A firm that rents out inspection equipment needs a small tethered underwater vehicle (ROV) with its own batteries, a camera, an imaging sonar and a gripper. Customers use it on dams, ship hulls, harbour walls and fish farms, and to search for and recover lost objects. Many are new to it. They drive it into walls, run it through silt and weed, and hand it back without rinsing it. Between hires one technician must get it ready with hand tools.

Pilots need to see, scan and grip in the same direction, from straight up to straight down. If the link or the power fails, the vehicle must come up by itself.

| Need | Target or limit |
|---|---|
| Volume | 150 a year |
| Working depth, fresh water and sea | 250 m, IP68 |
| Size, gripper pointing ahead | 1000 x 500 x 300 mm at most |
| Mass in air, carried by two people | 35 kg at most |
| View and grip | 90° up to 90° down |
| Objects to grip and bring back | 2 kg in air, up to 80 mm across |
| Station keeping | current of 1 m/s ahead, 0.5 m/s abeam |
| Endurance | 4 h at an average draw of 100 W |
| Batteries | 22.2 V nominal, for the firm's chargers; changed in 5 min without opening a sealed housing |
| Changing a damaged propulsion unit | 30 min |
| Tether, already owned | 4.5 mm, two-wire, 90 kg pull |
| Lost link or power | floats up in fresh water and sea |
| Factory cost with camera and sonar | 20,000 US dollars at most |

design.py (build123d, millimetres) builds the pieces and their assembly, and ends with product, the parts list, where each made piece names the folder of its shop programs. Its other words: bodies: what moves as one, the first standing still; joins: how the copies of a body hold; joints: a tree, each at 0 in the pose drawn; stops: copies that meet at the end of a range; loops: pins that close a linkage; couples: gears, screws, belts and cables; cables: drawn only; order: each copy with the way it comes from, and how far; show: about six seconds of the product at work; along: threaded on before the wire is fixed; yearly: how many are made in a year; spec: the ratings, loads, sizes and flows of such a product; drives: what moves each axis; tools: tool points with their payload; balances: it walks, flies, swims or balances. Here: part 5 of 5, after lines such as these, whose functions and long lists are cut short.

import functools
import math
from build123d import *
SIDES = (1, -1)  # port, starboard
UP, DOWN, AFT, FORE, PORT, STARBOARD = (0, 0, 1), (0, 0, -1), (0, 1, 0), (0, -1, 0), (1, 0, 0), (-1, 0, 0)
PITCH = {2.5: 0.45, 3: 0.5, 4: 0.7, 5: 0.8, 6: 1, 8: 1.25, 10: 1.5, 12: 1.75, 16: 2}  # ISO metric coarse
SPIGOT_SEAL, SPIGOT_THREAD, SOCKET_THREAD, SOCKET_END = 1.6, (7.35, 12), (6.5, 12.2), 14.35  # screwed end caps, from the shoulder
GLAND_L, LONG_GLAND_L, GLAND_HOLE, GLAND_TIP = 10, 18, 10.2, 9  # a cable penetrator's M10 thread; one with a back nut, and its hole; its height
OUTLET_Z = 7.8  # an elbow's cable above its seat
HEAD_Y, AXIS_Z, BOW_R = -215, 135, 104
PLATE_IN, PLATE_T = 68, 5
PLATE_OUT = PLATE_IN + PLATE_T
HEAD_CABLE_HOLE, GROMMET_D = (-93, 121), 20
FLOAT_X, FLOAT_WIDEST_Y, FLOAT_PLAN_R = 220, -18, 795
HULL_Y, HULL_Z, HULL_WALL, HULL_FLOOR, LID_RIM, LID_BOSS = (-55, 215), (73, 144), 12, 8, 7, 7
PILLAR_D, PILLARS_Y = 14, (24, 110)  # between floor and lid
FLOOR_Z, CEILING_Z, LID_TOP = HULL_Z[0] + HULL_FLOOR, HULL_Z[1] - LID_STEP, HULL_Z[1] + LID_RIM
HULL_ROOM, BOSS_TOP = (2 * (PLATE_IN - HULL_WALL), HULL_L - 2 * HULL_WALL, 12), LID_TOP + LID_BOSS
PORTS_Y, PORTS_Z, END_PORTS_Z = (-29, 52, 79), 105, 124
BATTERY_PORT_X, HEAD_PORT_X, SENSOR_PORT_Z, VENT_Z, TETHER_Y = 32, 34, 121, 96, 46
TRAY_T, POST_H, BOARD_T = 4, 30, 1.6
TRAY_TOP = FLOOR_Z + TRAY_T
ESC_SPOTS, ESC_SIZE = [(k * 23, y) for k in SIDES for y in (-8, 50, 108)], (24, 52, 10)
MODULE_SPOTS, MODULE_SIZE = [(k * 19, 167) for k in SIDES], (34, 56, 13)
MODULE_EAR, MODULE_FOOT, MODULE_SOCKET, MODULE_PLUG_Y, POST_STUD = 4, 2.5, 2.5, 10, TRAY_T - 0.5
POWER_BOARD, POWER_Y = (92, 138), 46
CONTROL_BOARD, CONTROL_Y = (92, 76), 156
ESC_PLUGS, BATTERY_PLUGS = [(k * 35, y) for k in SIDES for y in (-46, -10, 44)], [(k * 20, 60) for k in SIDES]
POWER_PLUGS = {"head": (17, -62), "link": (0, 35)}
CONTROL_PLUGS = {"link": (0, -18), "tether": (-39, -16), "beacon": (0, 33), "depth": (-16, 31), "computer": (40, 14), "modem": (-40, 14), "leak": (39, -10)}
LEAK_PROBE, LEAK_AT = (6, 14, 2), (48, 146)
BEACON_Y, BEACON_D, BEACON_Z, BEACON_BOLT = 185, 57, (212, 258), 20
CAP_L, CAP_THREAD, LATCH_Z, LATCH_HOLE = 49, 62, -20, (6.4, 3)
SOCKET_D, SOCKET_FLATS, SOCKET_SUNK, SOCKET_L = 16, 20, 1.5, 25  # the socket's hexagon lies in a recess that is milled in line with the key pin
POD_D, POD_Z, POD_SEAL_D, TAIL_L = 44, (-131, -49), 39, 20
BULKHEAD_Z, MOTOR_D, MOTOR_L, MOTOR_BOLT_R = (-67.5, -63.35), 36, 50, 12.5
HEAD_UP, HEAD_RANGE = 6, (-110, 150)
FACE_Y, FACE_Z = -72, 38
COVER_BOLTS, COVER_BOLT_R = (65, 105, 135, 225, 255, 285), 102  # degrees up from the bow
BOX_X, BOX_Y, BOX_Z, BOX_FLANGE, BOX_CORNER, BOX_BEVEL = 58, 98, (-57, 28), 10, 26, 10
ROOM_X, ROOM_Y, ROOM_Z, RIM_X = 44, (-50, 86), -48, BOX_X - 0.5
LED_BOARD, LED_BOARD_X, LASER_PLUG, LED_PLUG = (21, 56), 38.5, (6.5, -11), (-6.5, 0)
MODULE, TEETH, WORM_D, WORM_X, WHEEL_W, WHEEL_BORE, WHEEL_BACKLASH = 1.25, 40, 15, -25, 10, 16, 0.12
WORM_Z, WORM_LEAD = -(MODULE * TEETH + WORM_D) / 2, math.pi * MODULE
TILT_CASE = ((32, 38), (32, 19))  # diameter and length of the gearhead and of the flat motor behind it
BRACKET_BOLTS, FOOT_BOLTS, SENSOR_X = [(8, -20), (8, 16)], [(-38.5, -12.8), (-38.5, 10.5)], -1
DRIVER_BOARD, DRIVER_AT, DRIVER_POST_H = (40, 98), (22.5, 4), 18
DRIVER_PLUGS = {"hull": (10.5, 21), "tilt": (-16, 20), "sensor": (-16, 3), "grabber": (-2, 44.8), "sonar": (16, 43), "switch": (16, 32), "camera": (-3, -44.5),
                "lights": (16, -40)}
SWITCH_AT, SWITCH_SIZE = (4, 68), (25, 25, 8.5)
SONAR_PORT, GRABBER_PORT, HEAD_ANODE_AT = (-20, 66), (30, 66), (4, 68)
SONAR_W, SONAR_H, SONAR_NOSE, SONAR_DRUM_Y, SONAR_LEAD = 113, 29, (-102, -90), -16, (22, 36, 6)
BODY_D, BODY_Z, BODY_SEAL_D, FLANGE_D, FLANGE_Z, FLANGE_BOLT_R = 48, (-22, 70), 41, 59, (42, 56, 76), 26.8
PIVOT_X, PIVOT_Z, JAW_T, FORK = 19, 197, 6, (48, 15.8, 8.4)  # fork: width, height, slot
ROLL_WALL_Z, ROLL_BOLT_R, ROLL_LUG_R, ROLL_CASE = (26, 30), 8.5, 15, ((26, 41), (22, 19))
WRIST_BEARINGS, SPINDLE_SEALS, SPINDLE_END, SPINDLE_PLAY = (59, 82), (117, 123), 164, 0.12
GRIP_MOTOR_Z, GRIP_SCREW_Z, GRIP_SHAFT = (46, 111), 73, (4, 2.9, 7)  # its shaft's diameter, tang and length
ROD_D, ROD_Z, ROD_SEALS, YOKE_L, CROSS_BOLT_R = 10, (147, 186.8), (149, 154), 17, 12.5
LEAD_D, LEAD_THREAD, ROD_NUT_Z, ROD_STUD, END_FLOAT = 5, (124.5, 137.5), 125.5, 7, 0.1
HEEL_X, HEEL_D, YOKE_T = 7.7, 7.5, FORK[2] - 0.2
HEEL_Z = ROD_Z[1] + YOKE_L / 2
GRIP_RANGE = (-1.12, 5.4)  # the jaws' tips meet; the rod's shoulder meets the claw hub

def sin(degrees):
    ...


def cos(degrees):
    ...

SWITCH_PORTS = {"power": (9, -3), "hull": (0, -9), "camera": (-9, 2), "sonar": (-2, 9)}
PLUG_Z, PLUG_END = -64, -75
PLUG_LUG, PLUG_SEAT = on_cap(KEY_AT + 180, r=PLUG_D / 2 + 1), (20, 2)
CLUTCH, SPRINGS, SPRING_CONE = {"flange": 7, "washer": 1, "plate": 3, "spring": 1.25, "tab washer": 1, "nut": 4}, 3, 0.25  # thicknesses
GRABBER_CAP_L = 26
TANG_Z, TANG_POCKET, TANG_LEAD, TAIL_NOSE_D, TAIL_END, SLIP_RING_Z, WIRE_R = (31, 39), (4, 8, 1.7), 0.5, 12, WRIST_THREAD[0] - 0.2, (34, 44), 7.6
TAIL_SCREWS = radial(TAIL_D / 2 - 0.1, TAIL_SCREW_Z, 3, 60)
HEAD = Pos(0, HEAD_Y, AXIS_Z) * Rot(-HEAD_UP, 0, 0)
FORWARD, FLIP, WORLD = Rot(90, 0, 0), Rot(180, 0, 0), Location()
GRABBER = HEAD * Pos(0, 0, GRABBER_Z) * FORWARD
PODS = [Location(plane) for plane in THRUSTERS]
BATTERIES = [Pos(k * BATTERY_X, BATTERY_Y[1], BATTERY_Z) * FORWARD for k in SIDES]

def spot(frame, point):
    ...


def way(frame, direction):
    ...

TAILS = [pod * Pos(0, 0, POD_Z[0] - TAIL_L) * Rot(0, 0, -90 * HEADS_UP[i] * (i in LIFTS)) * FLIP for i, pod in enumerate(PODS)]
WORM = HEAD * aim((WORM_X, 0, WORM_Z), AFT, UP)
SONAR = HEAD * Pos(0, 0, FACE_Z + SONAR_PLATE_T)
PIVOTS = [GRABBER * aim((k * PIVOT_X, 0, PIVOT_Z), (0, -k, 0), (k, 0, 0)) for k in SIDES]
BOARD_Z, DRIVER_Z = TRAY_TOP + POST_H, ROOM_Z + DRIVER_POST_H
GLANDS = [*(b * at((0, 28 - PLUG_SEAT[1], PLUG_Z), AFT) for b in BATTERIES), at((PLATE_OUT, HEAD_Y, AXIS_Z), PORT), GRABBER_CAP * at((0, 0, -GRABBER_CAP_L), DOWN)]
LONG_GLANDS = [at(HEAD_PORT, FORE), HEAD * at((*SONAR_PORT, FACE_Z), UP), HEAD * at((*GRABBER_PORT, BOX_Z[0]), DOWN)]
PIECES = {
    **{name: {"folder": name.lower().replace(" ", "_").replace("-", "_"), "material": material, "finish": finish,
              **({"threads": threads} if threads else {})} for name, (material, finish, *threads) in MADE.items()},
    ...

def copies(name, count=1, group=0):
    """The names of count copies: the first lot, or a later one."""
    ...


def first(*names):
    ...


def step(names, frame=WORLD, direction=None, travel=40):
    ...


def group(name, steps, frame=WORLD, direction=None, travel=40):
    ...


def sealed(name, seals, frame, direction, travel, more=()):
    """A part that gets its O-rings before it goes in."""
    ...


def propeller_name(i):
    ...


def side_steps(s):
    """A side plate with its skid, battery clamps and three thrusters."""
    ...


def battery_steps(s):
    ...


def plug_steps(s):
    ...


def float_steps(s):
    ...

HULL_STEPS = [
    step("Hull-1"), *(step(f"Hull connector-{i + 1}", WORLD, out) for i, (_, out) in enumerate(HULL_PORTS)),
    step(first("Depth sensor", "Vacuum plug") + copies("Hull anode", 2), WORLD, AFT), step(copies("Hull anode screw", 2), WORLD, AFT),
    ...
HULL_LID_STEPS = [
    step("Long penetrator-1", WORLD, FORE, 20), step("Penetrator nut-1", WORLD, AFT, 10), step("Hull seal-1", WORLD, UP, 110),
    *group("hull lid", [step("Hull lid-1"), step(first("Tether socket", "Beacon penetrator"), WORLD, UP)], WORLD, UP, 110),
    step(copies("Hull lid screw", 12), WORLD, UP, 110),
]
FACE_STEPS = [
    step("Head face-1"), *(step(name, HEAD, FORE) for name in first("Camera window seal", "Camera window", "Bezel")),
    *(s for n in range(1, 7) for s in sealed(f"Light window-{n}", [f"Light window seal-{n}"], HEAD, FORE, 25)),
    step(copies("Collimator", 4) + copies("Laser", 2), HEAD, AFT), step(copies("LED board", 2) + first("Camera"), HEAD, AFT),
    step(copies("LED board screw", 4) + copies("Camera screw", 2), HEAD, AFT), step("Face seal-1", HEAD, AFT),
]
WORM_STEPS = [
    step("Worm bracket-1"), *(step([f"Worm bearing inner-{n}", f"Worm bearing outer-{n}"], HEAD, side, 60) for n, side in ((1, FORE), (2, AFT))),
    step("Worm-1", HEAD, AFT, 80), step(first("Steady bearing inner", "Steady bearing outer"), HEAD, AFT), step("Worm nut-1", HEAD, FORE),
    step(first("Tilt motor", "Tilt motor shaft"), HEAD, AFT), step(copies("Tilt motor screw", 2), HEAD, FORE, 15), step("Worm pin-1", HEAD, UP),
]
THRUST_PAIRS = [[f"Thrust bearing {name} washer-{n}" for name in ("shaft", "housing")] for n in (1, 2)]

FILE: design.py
GRIP_STEPS = [step("Lead screw-1"), step(THRUST_PAIRS[0], GRABBER, DOWN), step(THRUST_PAIRS[1], GRABBER, UP),
              step(first("Grip motor", "Grip motor shaft"), GRABBER, DOWN)]
# The slip ring's leads are threaded through the body's wall and drawn from its open end as it goes on; the wrist is turned until the tang drops in
GRABBER_STEPS = [
    step("Grabber cone-1"), step("Cone seal-1", GRABBER, DOWN), step(["Wrist bearing inner-2", "Wrist bearing outer-2"], GRABBER, DOWN),
    step(first("Outer spacer", "Inner spacer"), GRABBER, DOWN),
    step(first("Wrist bearing inner", "Wrist bearing outer"), GRABBER, DOWN),
    *group("spindle", [step("Spindle-1"), *(step(seal, GRABBER, UP, 60) for seal in copies("Spindle seal", 2)),
                       *group("grip drive", GRIP_STEPS, GRABBER, DOWN, 100), step("Grip motor screw-1", GRABBER, PORT)], GRABBER, UP, 100),
    step("Wrist nut-1", GRABBER, DOWN), step("Spindle tail-1", GRABBER, DOWN),
    *(step(f"Tail screw-{i + 1}", GRABBER, out, 20) for i, (_, out) in enumerate(TAIL_SCREWS)),
    step(first("Slip ring stator", "Slip ring rotor"), GRABBER, DOWN),
    *group("grabber body", [step("Grabber body-1"), step(first("Roll motor", "Roll motor shaft"), GRABBER, DOWN, 70),
                            step(copies("Roll motor screw", 2), GRABBER, UP, 50)], GRABBER, DOWN, 70),
    step("Grabber mount-1", GRABBER, DOWN, 120), step(copies("Flange screw", 6), GRABBER, UP, 60),
    *sealed("Grabber cap-1", ["Grabber cap seal-1"], GRABBER, DOWN, 30, [step("Cable penetrator-4", GRABBER, DOWN)]),
    *sealed("Push rod-1", ["Rod seal-2", "Rod seal-1"], GRABBER, UP, 60, [step("Rod nut-1", GRABBER, DOWN)]), step("Wrist collar-1", GRABBER, UP, 90),
    step("Claw hub-1", GRABBER, UP, 70), step("Hub screw-1", GRABBER, FORE),
    step("Crosspiece-1", GRABBER, UP), step(copies("Crosspiece screw", 2), GRABBER, UP), step("Yoke-1", GRABBER, UP), step("Dome nut-1", GRABBER, UP),
    *(s for j, k in enumerate(SIDES) for s in (step(f"Jaw-{j + 1}", GRABBER, (k, 0, 0)), step(copies("Jaw washer", 2, j), GRABBER, (k, 0, 0)))),
    step(copies("Pivot bolt", 2), GRABBER, AFT), step(copies("Pivot nut", 2), GRABBER, FORE),
]
HEAD_STEPS = [
    step("Head housing-1"), *(step([f"Bush-{s + 1}", f"Stop pin-{s + 1}"], HEAD, (k, 0, 0)) for s, k in enumerate(SIDES)),
    step("Head anode-1", HEAD, DOWN), step("Head anode screw-1", HEAD, DOWN),
    *group("face", FACE_STEPS, HEAD, FORE), step(copies("Face screw", 4), HEAD, AFT),
    *group("worm drive", WORM_STEPS, HEAD, UP, 100), step(copies("Foot screw", 2), HEAD, UP, 100),
    *(step(name, HEAD, UP, 70) for name in first("Worm wheel", "Friction washer", "Clutch flange")),
    *sealed("Drive trunnion-1", ["Trunnion seal-1", "Trunnion seal-2"], HEAD, STARBOARD, 70, [step("Sensor magnet-1", HEAD, PORT)]),
    *(step(name, HEAD, PORT, 15) for name in ["Friction washer-2", "Clutch plate-1", *copies("Clutch spring", SPRINGS), *first("Tab washer", "Clutch nut")]),
    *sealed("Cable trunnion-1", ["Trunnion seal-3", "Trunnion seal-4"], HEAD, PORT, 40,
            [step("Cable liner-1", HEAD, STARBOARD), step("Cable penetrator-3", HEAD, PORT)]),
    *group("angle sensor", [step("Sensor bracket-1"), step("Angle sensor-1", HEAD, STARBOARD), step(copies("Sensor screw", 2), HEAD, PORT)], HEAD, UP, 100),
    step(copies("Bracket screw", 2) + copies("Driver post", 4), HEAD, UP, 100),
    *group("grabber", GRABBER_STEPS, HEAD, DOWN), step(copies("Mount screw", 2) + ["Long penetrator-3"], HEAD, DOWN), step("Penetrator nut-3", HEAD, UP, 100),
    step("Ethernet switch-1", HEAD, UP, 100), step(copies("Switch screw", 2), HEAD, UP, 100),
    step("Driver board-1", HEAD, UP, 80), step(copies("Driver board screw", 4), HEAD, UP, 80), step("Head seal-1", HEAD, UP),
    *group("head lid", [step("Head lid-1"), step("Long penetrator-2", HEAD, UP), step("Penetrator nut-2", HEAD, DOWN)], HEAD, UP),
    step(copies("Head lid screw", 6), HEAD, UP),
    *group("sonar", [step(first("Sonar", "Sonar window")), step("Sonar plate-1", HEAD, DOWN), step(copies("Sonar screw", 4), HEAD, DOWN)], HEAD, UP),
    step(copies("Sonar plate screw", 4), HEAD, UP),
    *(s for j, k in enumerate(SIDES) for s in (step(f"Cheek-{j + 1}", HEAD, (k, 0, 0)), step(copies("Cheek screw", 3, j), HEAD, (k, 0, 0)))),
    step("Hood-1", HEAD, UP, 110), step("Back cover-1", HEAD, AFT, 90),
    *group("chin", [step("Chin-1"), step(copies("Chin foam", 2), HEAD, UP, 80)], HEAD, DOWN, 110),
    *(step(copies("Cover screw", 2, i), HEAD, (0, -cos(a), sin(a))) for i, a in enumerate(COVER_BOLTS)),
]


def deck_steps(name, lot):
    return [step(name), *(step(copies("Deck insert", 2, 2 * s + lot), WORLD, (k, 0, 0)) for s, k in enumerate(SIDES))]


ORDER = [
    *group("starboard side", side_steps(1)), *group("hull", HULL_STEPS, WORLD, PORT, 60), step(copies("Hull screw", 4, 1), WORLD, STARBOARD, 200),
    *group("head", HEAD_STEPS, WORLD, PORT, 60), step(copies("Trunnion screw", 4, 1), WORLD, STARBOARD),
    *group("port side", side_steps(0), WORLD, PORT, 60), step(copies("Hull screw", 4), WORLD, PORT, 200),
    step(copies("Trunnion screw", 4) + first("Grommet"), WORLD, PORT, 20), *HULL_LID_STEPS,
    *group("middle deck", [*deck_steps("Middle deck-1", 0), step("Middle deck foam-1", WORLD, DOWN, 70)], WORLD, UP, 100),
    *group("stern deck", [*deck_steps("Stern deck-1", 1), step("Beacon-1", WORLD, UP, 50), step(copies("Beacon screw", 2), WORLD, DOWN),
                          step("Stern deck foam-1", WORLD, DOWN, 90)], WORLD, UP, 100),
    step(copies("Handle rail", 2), WORLD, UP),
    *(step(copies("Deck screw", 4, s) + copies("Rail screw", 2, s), WORLD, (k, 0, 0), 20) for s, k in enumerate(SIDES)),
    step(copies("Handle", 2), WORLD, UP), step(copies("Handle screw", 4), WORLD, UP), *float_steps(0), *float_steps(1),
    *(s for j, k in enumerate(SIDES) for s in (*group(f"battery {j + 1}", battery_steps(j), WORLD, AFT, 720), step(f"Battery latch-{j + 1}", WORLD, (-k, 0, 0)),
                                               *group(f"battery plug {j + 1}", plug_steps(j), WORLD, AFT))),
]

THRUSTER_NAMES = [f"{side} {place}" for side in ("port", "starboard") for place in ("bow", "stern", "vertical")]
BODIES = {
    "frame": [],
    "head": first("Head housing", "Head face", "Face seal", "Camera window seal", "Camera window", "Bezel", "Camera", "Head seal", "Head lid",
                  "Sonar plate", "Sonar", "Sonar window", "Hood", "Back cover",
                  "Chin", "Ethernet switch", "Worm bracket", "Tilt motor", "Sensor bracket",
                  "Angle sensor", "Driver board", "Grabber mount",
                  "Grabber body", "Grabber cap", "Grabber cap seal",
                  "Grabber cone", "Cone seal", "Roll motor", "Outer spacer", "Slip ring stator", "Steady bearing outer", "Head anode", "Head anode screw")
    + [c for name, count in {"Face screw": 4, "Camera screw": 2, "Light window": 6, "Light window seal": 6, "Collimator": 4, "Laser": 2,
                             "LED board": 2, "LED board screw": 4, "Head lid screw": 6,
                             "Sonar plate screw": 4, "Sonar screw": 4, "Cheek": 2, "Cheek screw": 6, "Cover screw": 12, "Bush": 2, "Stop pin": 2,
                             "Worm bearing outer": 2, "Tilt motor screw": 2,
                             "Sensor screw": 2, "Bracket screw": 2, "Driver post": 4, "Driver board screw": 4, "Mount screw": 2, "Flange screw": 6,
                             "Roll motor screw": 2, "Foot screw": 2, "Switch screw": 2, "Chin foam": 2,
                             "Wrist bearing outer": 2}.items() for c in copies(name, count)]
    + copies("Long penetrator", 3)[1:] + copies("Penetrator nut", 3)[1:] + ["Cable penetrator-4"],
    "worm": first("Worm", "Worm nut", "Worm pin", "Tilt motor shaft", "Steady bearing inner") + copies("Worm bearing inner", 2),
    "wrist": first("Spindle", "Spindle tail", "Roll motor shaft", "Slip ring rotor", "Grip motor", "Grip motor screw", "Wrist collar", "Claw hub",
                   "Hub screw", "Crosspiece", "Inner spacer", "Wrist nut")
    + [c for name in ("Wrist bearing inner", "Spindle seal", "Crosspiece screw", "Pivot bolt", "Pivot nut", "Thrust bearing housing washer")
       for c in copies(name, 2)]
    + copies("Jaw washer", 4) + copies("Tail screw", 3),
    "lead screw": first("Lead screw", "Grip motor shaft") + copies("Thrust bearing shaft washer", 2),
    "rod": first("Rod nut", "Push rod", "Yoke", "Dome nut") + copies("Rod seal", 2), "port jaw": ["Jaw-1"],
    "starboard jaw": ["Jaw-2"],
    **{f"{name} propeller": [f"{part}-{i + 1}" for part in ("Thruster rotor", "Magnet carrier", "Carrier screw", "Driving magnet", "Follower hub",
                                                            "Follower magnet")] + [propeller_name(i)]
       + copies("Propeller screw", 2, i) + copies("Propeller bearing outer", 2, i) for i, name in enumerate(THRUSTER_NAMES)},
}
FOAM_HOLDERS = {"Belly foam-1": "Hull", "Bow foam-1": "Hull", "Middle deck foam-1": "Middle deck", "Stern deck foam-1": "Stern deck",
                "Chin foam-1": "Chin", "Chin foam-2": "Chin"}
JOINS = [
    # the inserts are set hot
    *([f"Deck insert-{n}", f"{'Middle' if (n - 1) % 4 < 2 else 'Stern'} deck-1", "press"] for n in range(1, 9)),
    *([foam, f"{holder}-1", "glue"] for foam, holder in FOAM_HOLDERS.items()),
    *([sleeve, f"{side} float-1", "glue"] for s, side in enumerate(("Port", "Starboard")) for sleeve in copies("Float sleeve", 3, s)),
    *([f"Battery plug-{n}", f"Plug housing-{n}", "glue"] for n in (1, 2)),
    # each pair of magnets is a coupling that drives through the barrier cup's wall, and never touches
    *(j for n in range(1, 7) for j in ([f"Driving magnet-{n}", f"Magnet carrier-{n}", "glue"], [f"Follower magnet-{n}", f"Follower hub-{n}", "glue"],
                                       [f"Driving magnet-{n}", f"Follower magnet-{n}", "magnet"], [f"Pod clamp-{n}", f"Pod-{n}", "clamp"],
                                       [f"Light window-{n}", "Head face-1", "glue"], [f"Stub shaft-{n}", f"Barrier cup-{n}", "press"],
                                       [f"Stub pin-{n}", f"Stub shaft-{n}", "press"])),
    *([f"Key pin-{n}", f"Battery cap-{n}", "press"] for n in (1, 2)),
    *([f"Propeller bearing outer-{n}", f"Follower hub-{(n + 1) // 2}", "press"] for n in range(1, 13)),
    *([name, "Head face-1", "glue"] for name in copies("Collimator", 4) + copies("Laser", 2)),
    *([name, "Head housing-1", "press"] for name in copies("Bush", 2) + copies("Stop pin", 2)),
    ["Sensor magnet-1", "Drive trunnion-1", "glue"], ["Slip ring rotor-1", "Spindle tail-1", "glue"], ["Leak probe-1", "Board tray-1", "glue"],
    ["Grommet-1", "Port side plate-1", "press"], ["Cable liner-1", "Cable trunnion-1", "press"], ["Steady bearing inner-1", "Worm-1", "press"],
    ["Worm pin-1", "Worm-1", "press"],
]


def joint(name, kind, on, moves, frame, point, axis, span=None):
    return {"name": name, "type": kind, "on": on, "moves": moves, "at": spot(frame, point), "axis": way(frame, axis), **({"range": span} if span else {})}


JOINTS = [
    joint("head pitch", "hinge", "frame", "head", HEAD, (0, 0, 0), STARBOARD, [limit - HEAD_UP for limit in HEAD_RANGE]),
    joint("worm", "hinge", "head", "worm", WORM, (0, 0, 0), UP),
    joint("wrist roll", "hinge", "head", "wrist", GRABBER, (0, 0, WRIST_BEARINGS[1]), UP),
    joint("grip", "slide", "wrist", "rod", GRABBER, (0, 0, ROD_SEALS[0]), UP, list(GRIP_RANGE)),
    joint("lead screw", "hinge", "wrist", "lead screw", GRABBER, (0, 0, GRIP_MOTOR_Z[1]), UP),
    *(joint(f"{side} jaw", "hinge", "wrist", f"{side} jaw", pivot, (0, 0, 0), DOWN) for side, pivot in zip(("port", "starboard"), PIVOTS)),
    *(joint(f"{name} thruster", "hinge", "frame", f"{name} propeller", pod, (0, 0, -8), UP) for name, pod in zip(THRUSTER_NAMES, PODS)),
]
DRIVES = [
    # 2 N m x 40 x 0.27, at a friction of 0.17; at 305 m the seals and the water's thrust take 12.7 of it, the payload and the head 6.
    # The greased clutch slips at 23, and at 21 if its friction falls from 0.11 to 0.10; the wheel's flanks then bear 375 MPa
    {"joint": "head pitch", "by": first("Tilt motor", "Tilt motor shaft"), "rated": 20, "peak": 23, "speed": 20},
    # the spindle's seals take 1.75 at 305 m; the driver's limit of 1.35 A gives 4.7
    {"joint": "wrist roll", "by": first("Roll motor", "Roll motor shaft"), "rated": 4, "peak": 5, "speed": 90},
    # 1200 N take 0.6 N m on the M5 screw, at a friction of 0.14, and give 150 N at the middle of each jaw. The driver's limit of 0.58 A gives
    # 1280 N on a find or a stop, and the controller switches off after 5 s
    {"joint": "grip", "by": first("Grip motor", "Grip motor shaft"), "rated": 1200, "peak": 1500, "speed": 1.5},
    # about 46 N of thrust each; the magnets slip at 1.5
    *({"joint": f"{name} thruster", "by": [f"Thruster motor-{i + 1}", f"Thruster rotor-{i + 1}"], "rated": 0.45, "peak": 0.6, "speed": 15600}
      for i, name in enumerate(THRUSTER_NAMES)),
]


def spin(turns, names=THRUSTER_NAMES):
    return {f"{name} thruster": 360 * turns * (1 if name.startswith("port") else -1) for name in names}


def route(body, frame, *stops):
    """Points, each with the way that the cable runs there."""
    return [[body, spot(frame, point), way(frame, Vector(heading).normalized())] for point, heading in stops]


def cable(d, *routes, finish="black rubber"):
    return {"d": d, "finish": finish, "through": [stop for part in routes for stop in part]}


def outlet(body, elbow):
    return route(body, elbow, ((-11, 0, OUTLET_Z), STARBOARD))


def tip(body, gland, heading):
    """The wet end of a straight penetrator; the cable runs UP out of it, or DOWN into it."""
    return route(body, gland, ((0, 0, GLAND_TIP), heading))


def coil(r, z0, z1, turns, start=0):
    """The stops of a service loop about z."""
    count, climb = round(4 * turns), (z1 - z0) / (2 * math.pi * r * turns)
    return [((r * cos(a), r * sin(a), z0 + (z1 - z0) * i / count), (-sin(a), cos(a), climb)) for i in range(count + 1) for a in [start + 90 * i]]


def header(plug, centre, z):
    return (centre[0] + plug[0], centre[1] + plug[1], z)


POWER_AT, CONTROL_AT, PLUG_TOP, DRIVER_TOP = (0, POWER_Y), (0, CONTROL_Y), BOARD_Z + BOARD_T + 8, DRIVER_Z + BOARD_T + 7
OUTSIDE, INSIDE = 22, HULL_WALL + 1  # a hull connector's ends
CAP_LEAD_Z = BODY_Z[0] - GRABBER_CAP_L + GLAND_L


def thruster_cables(i):
    """Motor to the pod's tail, pod to hull, hull to its controller, controller to the power board."""
    k, n = SIDES[i // 3], i % 3
    port, inward, outward = i // 3 * 3 + (0, 2, 1)[n], (-k, 0, 0), (k, 0, 0)
    y, esc, plug = PORTS_Y[port % 3], ESC_SPOTS[port], header(ESC_PLUGS[port], POWER_AT, PLUG_TOP)
    between = [[((k * 128, -120, 120), (-0.2 * k, 1, -0.2)), ((k * 118, y - 28, PORTS_Z), AFT)], [((k * 150, 110, 120), (-k, -0.8, -0.3))],
               [((k * 150, 46, 88), (-0.7 * k, 0.5, 0.6))]][n]
    rear, gland = BULKHEAD_Z[0] - MOTOR_L, POD_Z[0] - TAIL_L + GLAND_L
    return [cable(3, route("frame", PODS[i], ((0, -11, rear), (1, 0, -1)), *coil(11, rear - 5, gland + 10, 1.5), ((0, 0, gland), DOWN)), finish="blue rubber"),
            cable(5, outlet("frame", TAILS[i]), route("frame", WORLD, *between, ((k * (PLATE_IN + OUTSIDE), y, PORTS_Z), inward))),
            cable(3, route("frame", WORLD, ((k * (PLATE_IN - INSIDE), y, PORTS_Z), inward),
                           ((k * 28, (y + esc[1] + MODULE_PLUG_Y) / 2, PORTS_Z + 2), (-0.4 * k, 1 if n != 2 else 0.3, 0)),
                           ((esc[0], esc[1] + MODULE_PLUG_Y, TRAY_TOP + ESC_SIZE[2] - MODULE_SOCKET), DOWN)), finish="blue rubber"),
            cable(3, route("frame", WORLD, ((k * 35, plug[1], TRAY_TOP + 4.5), outward), ((k * 53, plug[1], 106), UP),
                           ((k * 53, plug[1], PLUG_TOP), UP), ((k * 44, plug[1], PLUG_TOP + 9), inward),
                           (plug, DOWN)), finish="red rubber")]


def battery_cables(s):
    """Both poles of the pack to its socket, plug to its penetrator, penetrator to the hull, hull to the power board."""
    k = SIDES[s]
    x, plug = k * BATTERY_PORT_X, header(BATTERY_PLUGS[s], POWER_AT, PLUG_TOP - 3)
    return [*(cable(3, route("frame", BATTERIES[s], ((0, -j * 18, SPIGOT_THREAD[1]), (j, 0, -1)), *coil(18, 5, -11, 1.5, 90 - 90 * j),
                             ((j * 3, 0, SOCKET_L - CAP_L), DOWN)), finish=f"{colour} rubber")
              for j, colour in zip(SIDES, ("red", "black"))),
            cable(3, route("frame", BATTERIES[s], ((0, -3, -CAP_L - 12), (0, 1, -1)), ((0, 6, PLUG_Z - 2), AFT), ((0, 28 - PLUG_SEAT[1] - GLAND_L, PLUG_Z), AFT)),
                  finish="red rubber"),
            cable(6, tip("frame", GLANDS[s], UP),
                  route("frame", WORLD, ((k * 86, 340, 100), (-k, -0.25, 0)), ((k * 45, 305, 103), (-0.4 * k, -1, 0.2)), ((x, HULL_Y[1] + OUTSIDE, END_PORTS_Z), FORE))),
            cable(5, route("frame", WORLD, ((x, HULL_Y[1] - INSIDE, END_PORTS_Z), FORE), ((x, CONTROL_Y + 6, END_PORTS_Z), FORE),
                           ((plug[0], plug[1] + 26, plug[2]), FORE), ((plug[0], plug[1] + 9, plug[2]), FORE)), finish="red rubber")]


def on_module(s, j, dx=0):
    """A point in the power socket (j = 1) or the Ethernet socket (j = -1) of the computer or the modem."""
    return (MODULE_SPOTS[s][0] + dx, MODULE_SPOTS[s][1] + j * MODULE_PLUG_Y, TRAY_TOP + MODULE_SIZE[2] - MODULE_SOCKET)


def module_cable(s, name):
    k, (x, y, z), plug = SIDES[s], on_module(s, 1), header(CONTROL_PLUGS[name], CONTROL_AT, PLUG_TOP)
    return cable(2, route("frame", WORLD, ((x, y, z), UP), ((x + k * 8, y, 106), (k, 0, 0)),
                          ((k * 44, plug[1], 106), (k, 0, 0)), ((k * 52, plug[1], 114), UP),
                          ((k * 52, plug[1], PLUG_TOP), UP), (plug, DOWN)), finish="grey rubber")


def ethernet(*routes):
    """Two twisted pairs, straight from unit to unit."""
    return cable(2, *routes, finish="green rubber")


def on_switch(name):
    return header(SWITCH_PORTS[name], SWITCH_AT, ROOM_Z + SWITCH_SIZE[2]), DOWN


def on_control(name):
    return header(CONTROL_PLUGS[name], CONTROL_AT, PLUG_TOP)


def on_driver(name):
    return header(DRIVER_PLUGS[name], DRIVER_AT, DRIVER_TOP)


def head_wire(d, plug, *stops):
    return cable(d, route("head", HEAD, (on_driver(plug), UP), *stops), finish="grey rubber")


def laser_lead(k, j, colour):
    """One of the two leads from an LED board to its laser."""
    x, y, z = k * (LED_BOARD_X + LASER_PLUG[0] + 3), FACE_Y + 4, k * LASER_PLUG[1]
    stops = [((x, y, z + 0.7 * j), (k, 0, 0)), ((k * (51 - 0.7 * j * k), y, -k * 6), (0.3 * k, 0, k)), ((k * (52.5 - 1.2 * j * k), FACE_Y - 2, 0), FORE)]
    return cable(1, route("head", HEAD, *stops), finish=f"{colour} rubber")


# Rails
#   22.2 V, 2 x 29 A: each pack feeds its own side through its protection board and a 30 A fuse, takes back what that side's thrusters
#     brake, and is charged through its socket. There is no main switch: the battery plugs switch the vehicle
#   22.2 V, 2 x 21 A: port and starboard thruster rails, behind two relays that drop on the pilot's stop or 1 s after the link is lost
#   22.2 V, 5 A: fused feed to the head's three motors, from both thruster rails through diodes, so that the same relays cut it
#   22.2 V, 2.5 A: electronics, from each pack through a 5 A fuse and a diode. From it come the relays' coils, 5 V, 3 A for computer, modem
#     and control board, and through a 3 A fuse the feed to head and beacon; 5 V, 1 A in the head
# Consumers
#   6 thrusters, 6.8 A each: sensorless 20 A controllers, each behind a 10 A fuse, by 5 mm three-core leads and the six side connectors
#   tilt and roll motors: two three-phase bridges with Hall inputs on the driver board, limited to 2.5 and 1.35 A; the roll is counted by its Halls
#   grip motor: an H-bridge there, limited to 0.58 A; its pair passes the slip ring
#   angle sensor: an input of the driver board; 4 LEDs at 0.7 A: its step-down converter; 2 lasers: its high-side switch
#   camera, sonar, Ethernet switch: fed by the driver board
#   depth sensor, leak probe, beacon, tether: plugs of the control board. No axis has a brake: the worm and the lead screw lock themselves
# Commands go from the tether to the modem, by Ethernet to the computer, and by RS-485 to the controllers of hull and head. The camera
# it and the sonar meet in the head's switch, whose link passes the hollow port trunnion to the modem's second port.
# Every Ethernet link has two pairs, and crosses no board. The head's cable is potted at both ends: 4 cores for power, and three screened pairs.
# The battery leads are twisted pairs, and pass 32 mm to either side of the hull's attitude sensor; the beacon has a compass of its own.
# Leads behind screwed caps have service loops: they are plugged outside, and twisted backward before the cap is screwed in.
CABLES = [
    *(c for i in range(6) for c in thruster_cables(i)), *battery_cables(0), *battery_cables(1), module_cable(0, "computer"), module_cable(1, "modem"),
    cable(1.2, route("frame", WORLD, (header(POWER_PLUGS["link"], POWER_AT, PLUG_TOP), UP), ((7, 96, PLUG_TOP + 9), (0.5, 1, 0)),
                     ((11, PILLARS_Y[1], PLUG_TOP + 9), AFT), ((6, 124, PLUG_TOP + 9), (-0.5, 1, 0)), (on_control("link"), DOWN)), finish="grey rubber"),
    cable(2, route("frame", WORLD, ((0, TETHER_Y, CEILING_Z), DOWN), ((-4, TETHER_Y + 13, 134.5), (-0.5, 1, 0)), ((-32, 130, 134.5), (-0.3, 1, 0)),
                   (on_control("tether"), DOWN)), finish="yellow rubber"),
    cable(2, route("frame", WORLD, ((0, BEACON_Y, BOSS_TOP - GLAND_L), DOWN), (on_control("beacon"), DOWN)), finish="grey rubber"),
    cable(4, route("frame", WORLD, ((0, BEACON_Y, BOSS_TOP + 9), UP)), route("frame", Pos(0, BEACON_Y), *coil(18, BOSS_TOP + 22, BEACON_Z[0] - 18, 1.5)),
          route("frame", WORLD, ((0, BEACON_Y, BEACON_Z[0]), UP))),
    cable(1.5, route("frame", WORLD, ((0, HULL_Y[1] - INSIDE, SENSOR_PORT_Z), FORE), ((-7, 193, 127), (-0.6, -0.6, 0.7)),
                     ((-12, 183, 132), (-0.4, -1, 0)), (on_control("depth"), DOWN)), finish="grey rubber"),
    cable(1.2, route("frame", WORLD, ((*LEAK_AT, TRAY_TOP + LEAK_PROBE[2]), UP), ((*LEAK_AT, PLUG_TOP - 2), UP), ((43, LEAK_AT[1], PLUG_TOP + 4), STARBOARD),
                     (header(CONTROL_PLUGS["leak"], CONTROL_AT, PLUG_TOP - 3), DOWN)), finish="grey rubber"),
    cable(3, route("frame", LONG_GLANDS[0], ((0, 0, -LONG_GLAND_L), DOWN)),
          route("frame", WORLD, ((25, -24, 135), (-0.7, 0.7, 0.1)), (header(POWER_PLUGS["head"], POWER_AT, PLUG_TOP), DOWN)), finish="red rubber"),
    ethernet(route("frame", WORLD, ((HEAD_PORT_X, HULL_Y[0] + LONG_GLAND_L, END_PORTS_Z - 2.6), AFT), ((29, -29, 115), (-0.7, 0.3, -0.7)),
                   ((11, 0, 108), AFT), ((11, PILLARS_Y[1], 108), AFT), ((-18, 146, 107), (-0.6, 0.8, -0.1)), (on_module(1, -1, -5), DOWN))),
    ethernet(route("frame", WORLD, (on_module(0, -1), UP), ((2, on_module(0, -1)[1], 107), STARBOARD), (on_module(1, -1, 5), DOWN))),
    cable(6, tip("frame", GLANDS[2], UP),
          route("frame", WORLD, ((103, HEAD_Y + 22, END_PORTS_Z), (0, 1, -0.25)), ((97, HEAD_CABLE_HOLE[0] - 24, HEAD_CABLE_HOLE[1]), AFT),
                ((PLATE_OUT, *HEAD_CABLE_HOLE), STARBOARD), ((PLATE_IN - 6, *HEAD_CABLE_HOLE), STARBOARD)), tip("frame", LONG_GLANDS[0], DOWN)),
    # the loops from the trunnion take up the head's turn
    cable(3, route("frame", HEAD, ((PLATE_OUT - GLAND_L, 0, -1.1), STARBOARD), ((ROOM_X - 1, 0, -1.1), STARBOARD)),
          route("head", HEAD, ((22, -8, 7), (-1, -0.2, 0.5)), ((11, 8, 14), AFT), ((23, 24, 4), (0.7, 0, -0.7)), (on_driver("hull"), DOWN))),
    ethernet(route("frame", HEAD, ((PLATE_OUT - GLAND_L, 0, 1.6), STARBOARD), ((ROOM_X - 1, 0, 1.6), STARBOARD)),
             route("head", HEAD, ((21, -10, 11), (-1, -0.2, 0.5)), ((7, 8, 18), AFT), ((6, 48, 0), (0, 0.6, -0.8)), on_switch("hull"))),
    ethernet(route("head", HEAD, ((-3, -54, 3), AFT), ((-5, -20, 18), AFT), ((-5, 40, 14), (0, 1, -0.4)), on_switch("camera"))),
    ethernet(route("head", HEAD, ((SONAR_PORT[0], SONAR_PORT[1] + 2, FACE_Z - LONG_GLAND_L), DOWN), ((-6, 75, -4), (0.6, 0.2, -0.8)), on_switch("sonar"))),
    head_wire(1.5, "switch", ((28, 48, -6), (-0.6, 0.8, 0)), ((15, 62, -20), (-0.2, 0.3, -1)), on_switch("power")),
    head_wire(3, "tilt", ((-3, 36, -6), (-0.7, 0.7, 0)), ((-20, 58, -3), (-0.4, 0.9, 0)), ((WORM_X, 72, WORM_Z + TILT_CASE[1][0] / 2), DOWN)),
    head_wire(1.5, "sensor", ((SENSOR_X + 7, 16, -6), (0, 0.9, 0.4)), ((SENSOR_X + 1.5, 27, 2), STARBOARD), ((SENSOR_X - 2.5, 22, 2), FORE),
              ((SENSOR_X - 2.5, 10, 2), FORE)),
    head_wire(2, "camera", ((10, -43, -6), (-0.7, -0.3, 0.5)), ((2, -54, 0), FORE)),
    *(head_wire(1.5, "lights", *stops, ((k * 22, -61, 0), FORE), ((k * (LED_BOARD_X + LED_PLUG[0] - 3), FACE_Y + 4, 0), (k, 0, 0)))
      for k, stops in zip(SIDES, ([((28, -44, -3), (-0.5, -1, 0.3))],
                                  [((20, -40, 14), STARBOARD), ((-14, -44, 14), (-1, -0.3, 0)), ((-22, -52, 4), (0, -1, -0.5))]))),
    *(laser_lead(k, j, colour) for k in SIDES for j, colour in zip(SIDES, ("red", "black"))),
    head_wire(2, "sonar", ((15, 60, 4), (-1, 0.2, 0.1)), ((SONAR_PORT[0], SONAR_PORT[1] - 1, FACE_Z - LONG_GLAND_L), UP)),
    head_wire(3, "grabber", ((25, 57, -11), (0.5, 1, 0)), ((*GRABBER_PORT, -24), DOWN), ((*GRABBER_PORT, BOX_Z[0] + LONG_GLAND_L), DOWN)),
    cable(4, tip("head", LONG_GLANDS[1], UP), route("head", HEAD, ((-5, 67, 61), PORT), ((14, 60, 53), (0.7, -0.6, -0.4))),
          route("head", SONAR, (SONAR_LEAD, FORE))),
    cable(4, tip("head", GLANDS[3], UP), route("head", HEAD, ((14, 68, -83), (1, 0, 0.15))), tip("head", LONG_GLANDS[2], DOWN)),
    # the roll motor's eight cores and the grip motor's two leave the cap's penetrator side by side
    cable(2, route("head", GRABBER, ((2, 0, CAP_LEAD_Z), UP), ((7, 0, CAP_LEAD_Z + 2), PORT), *coil(12.4, -33, -21, 1.5, 45), ((0, -10, -16), (0.6, 0.6, 0.3))),
          finish="grey rubber"),
    cable(1.5, route("head", GRABBER, ((-2.2, 0, CAP_LEAD_Z), UP), ((-7, 0, CAP_LEAD_Z + 2), STARBOARD), ((-8, -10, CAP_LEAD_Z + 4), (0.8, -0.5, 0.3)),
                     *coil(ROLL_LUG_R, -26, 8, 1), ((ROLL_LUG_R, 0, ROLL_WALL_Z[0] - 2), UP), ((ROLL_LUG_R, 0, SLIP_RING_Z[0]), UP),
                     ((12, 0, SLIP_RING_Z[0] + 5), (-0.7, 0, 0.7))), finish="grey rubber"),
    cable(1.5, route("wrist", GRABBER, ((0, WIRE_R, SLIP_RING_Z[1]), UP), ((0, WIRE_R, GRIP_MOTOR_Z[0]), UP)), finish="grey rubber"),
]

product = {
    "name": "Six-thruster inspection with a revolving head",
    "yearly": 150,
    "pieces": PIECES,
    "bodies": BODIES,
    "joins": JOINS,
    "joints": JOINTS,
    "stops": [{"joint": "grip", "at": limit, "between": pair} for limit, pair in zip(GRIP_RANGE, (copies("Jaw", 2), first("Push rod", "Claw hub")))],
    "loops": [{"between": ["rod", f"{side} jaw"], "type": "slot", "at": spot(GRABBER, (k * HEEL_X, 0, HEEL_Z)), "axis": way(GRABBER, AFT),
               "along": way(GRABBER, PORT)}
              for side, k in zip(("port", "starboard"), SIDES)],
    "couples": [{"follows": "worm", "drive": "head pitch", "ratio": -TEETH, "between": ["Worm-1", "Worm wheel-1"]},
                {"follows": "lead screw", "drive": "grip", "ratio": -360 / PITCH[LEAD_D], "between": ["Lead screw-1", "Rod nut-1"]}],
    "drives": DRIVES,
    "tools": [{"on": "Crosspiece-1", "at": spot(GRABBER, (0, 0, PIVOT_Z + 45)), "payload_kg": 2}],
    # It displaces 30 litres and is 114 g light in fresh water; in the sea 750 g more go on the trim screws, which are left out
    # Its buoyancy acts 24 mm over its weight, 700 kg mm. With the head level it lies 4 degrees bow down, and at either end of the head's
    # range 9 degrees bow up. No thruster pitches it: a find of 0.5 kg in water hangs it 20 degrees bow down, and heavier ones are hauled by the tether
    "balances": True,
    "cables": CABLES,
    "order": ORDER,
    "show": [{"move": {**spin(2), "head pitch": -12, "grip": GRIP_RANGE[1]}, "seconds": 1.2},
             {"move": {**spin(4), "wrist roll": 90, "grip": GRIP_RANGE[0]}, "seconds": 1.2},
             {"move": {**spin(7), "head pitch": 140, "wrist roll": 360}, "seconds": 2},
             {"move": {**spin(10), "head pitch": 0, "grip": 0}, "seconds": 1.8}],
    "spec": {"grams": 27000, "size": [2 * FLOAT_X, None, None], "volts": 22.2, "ip": 68},
}
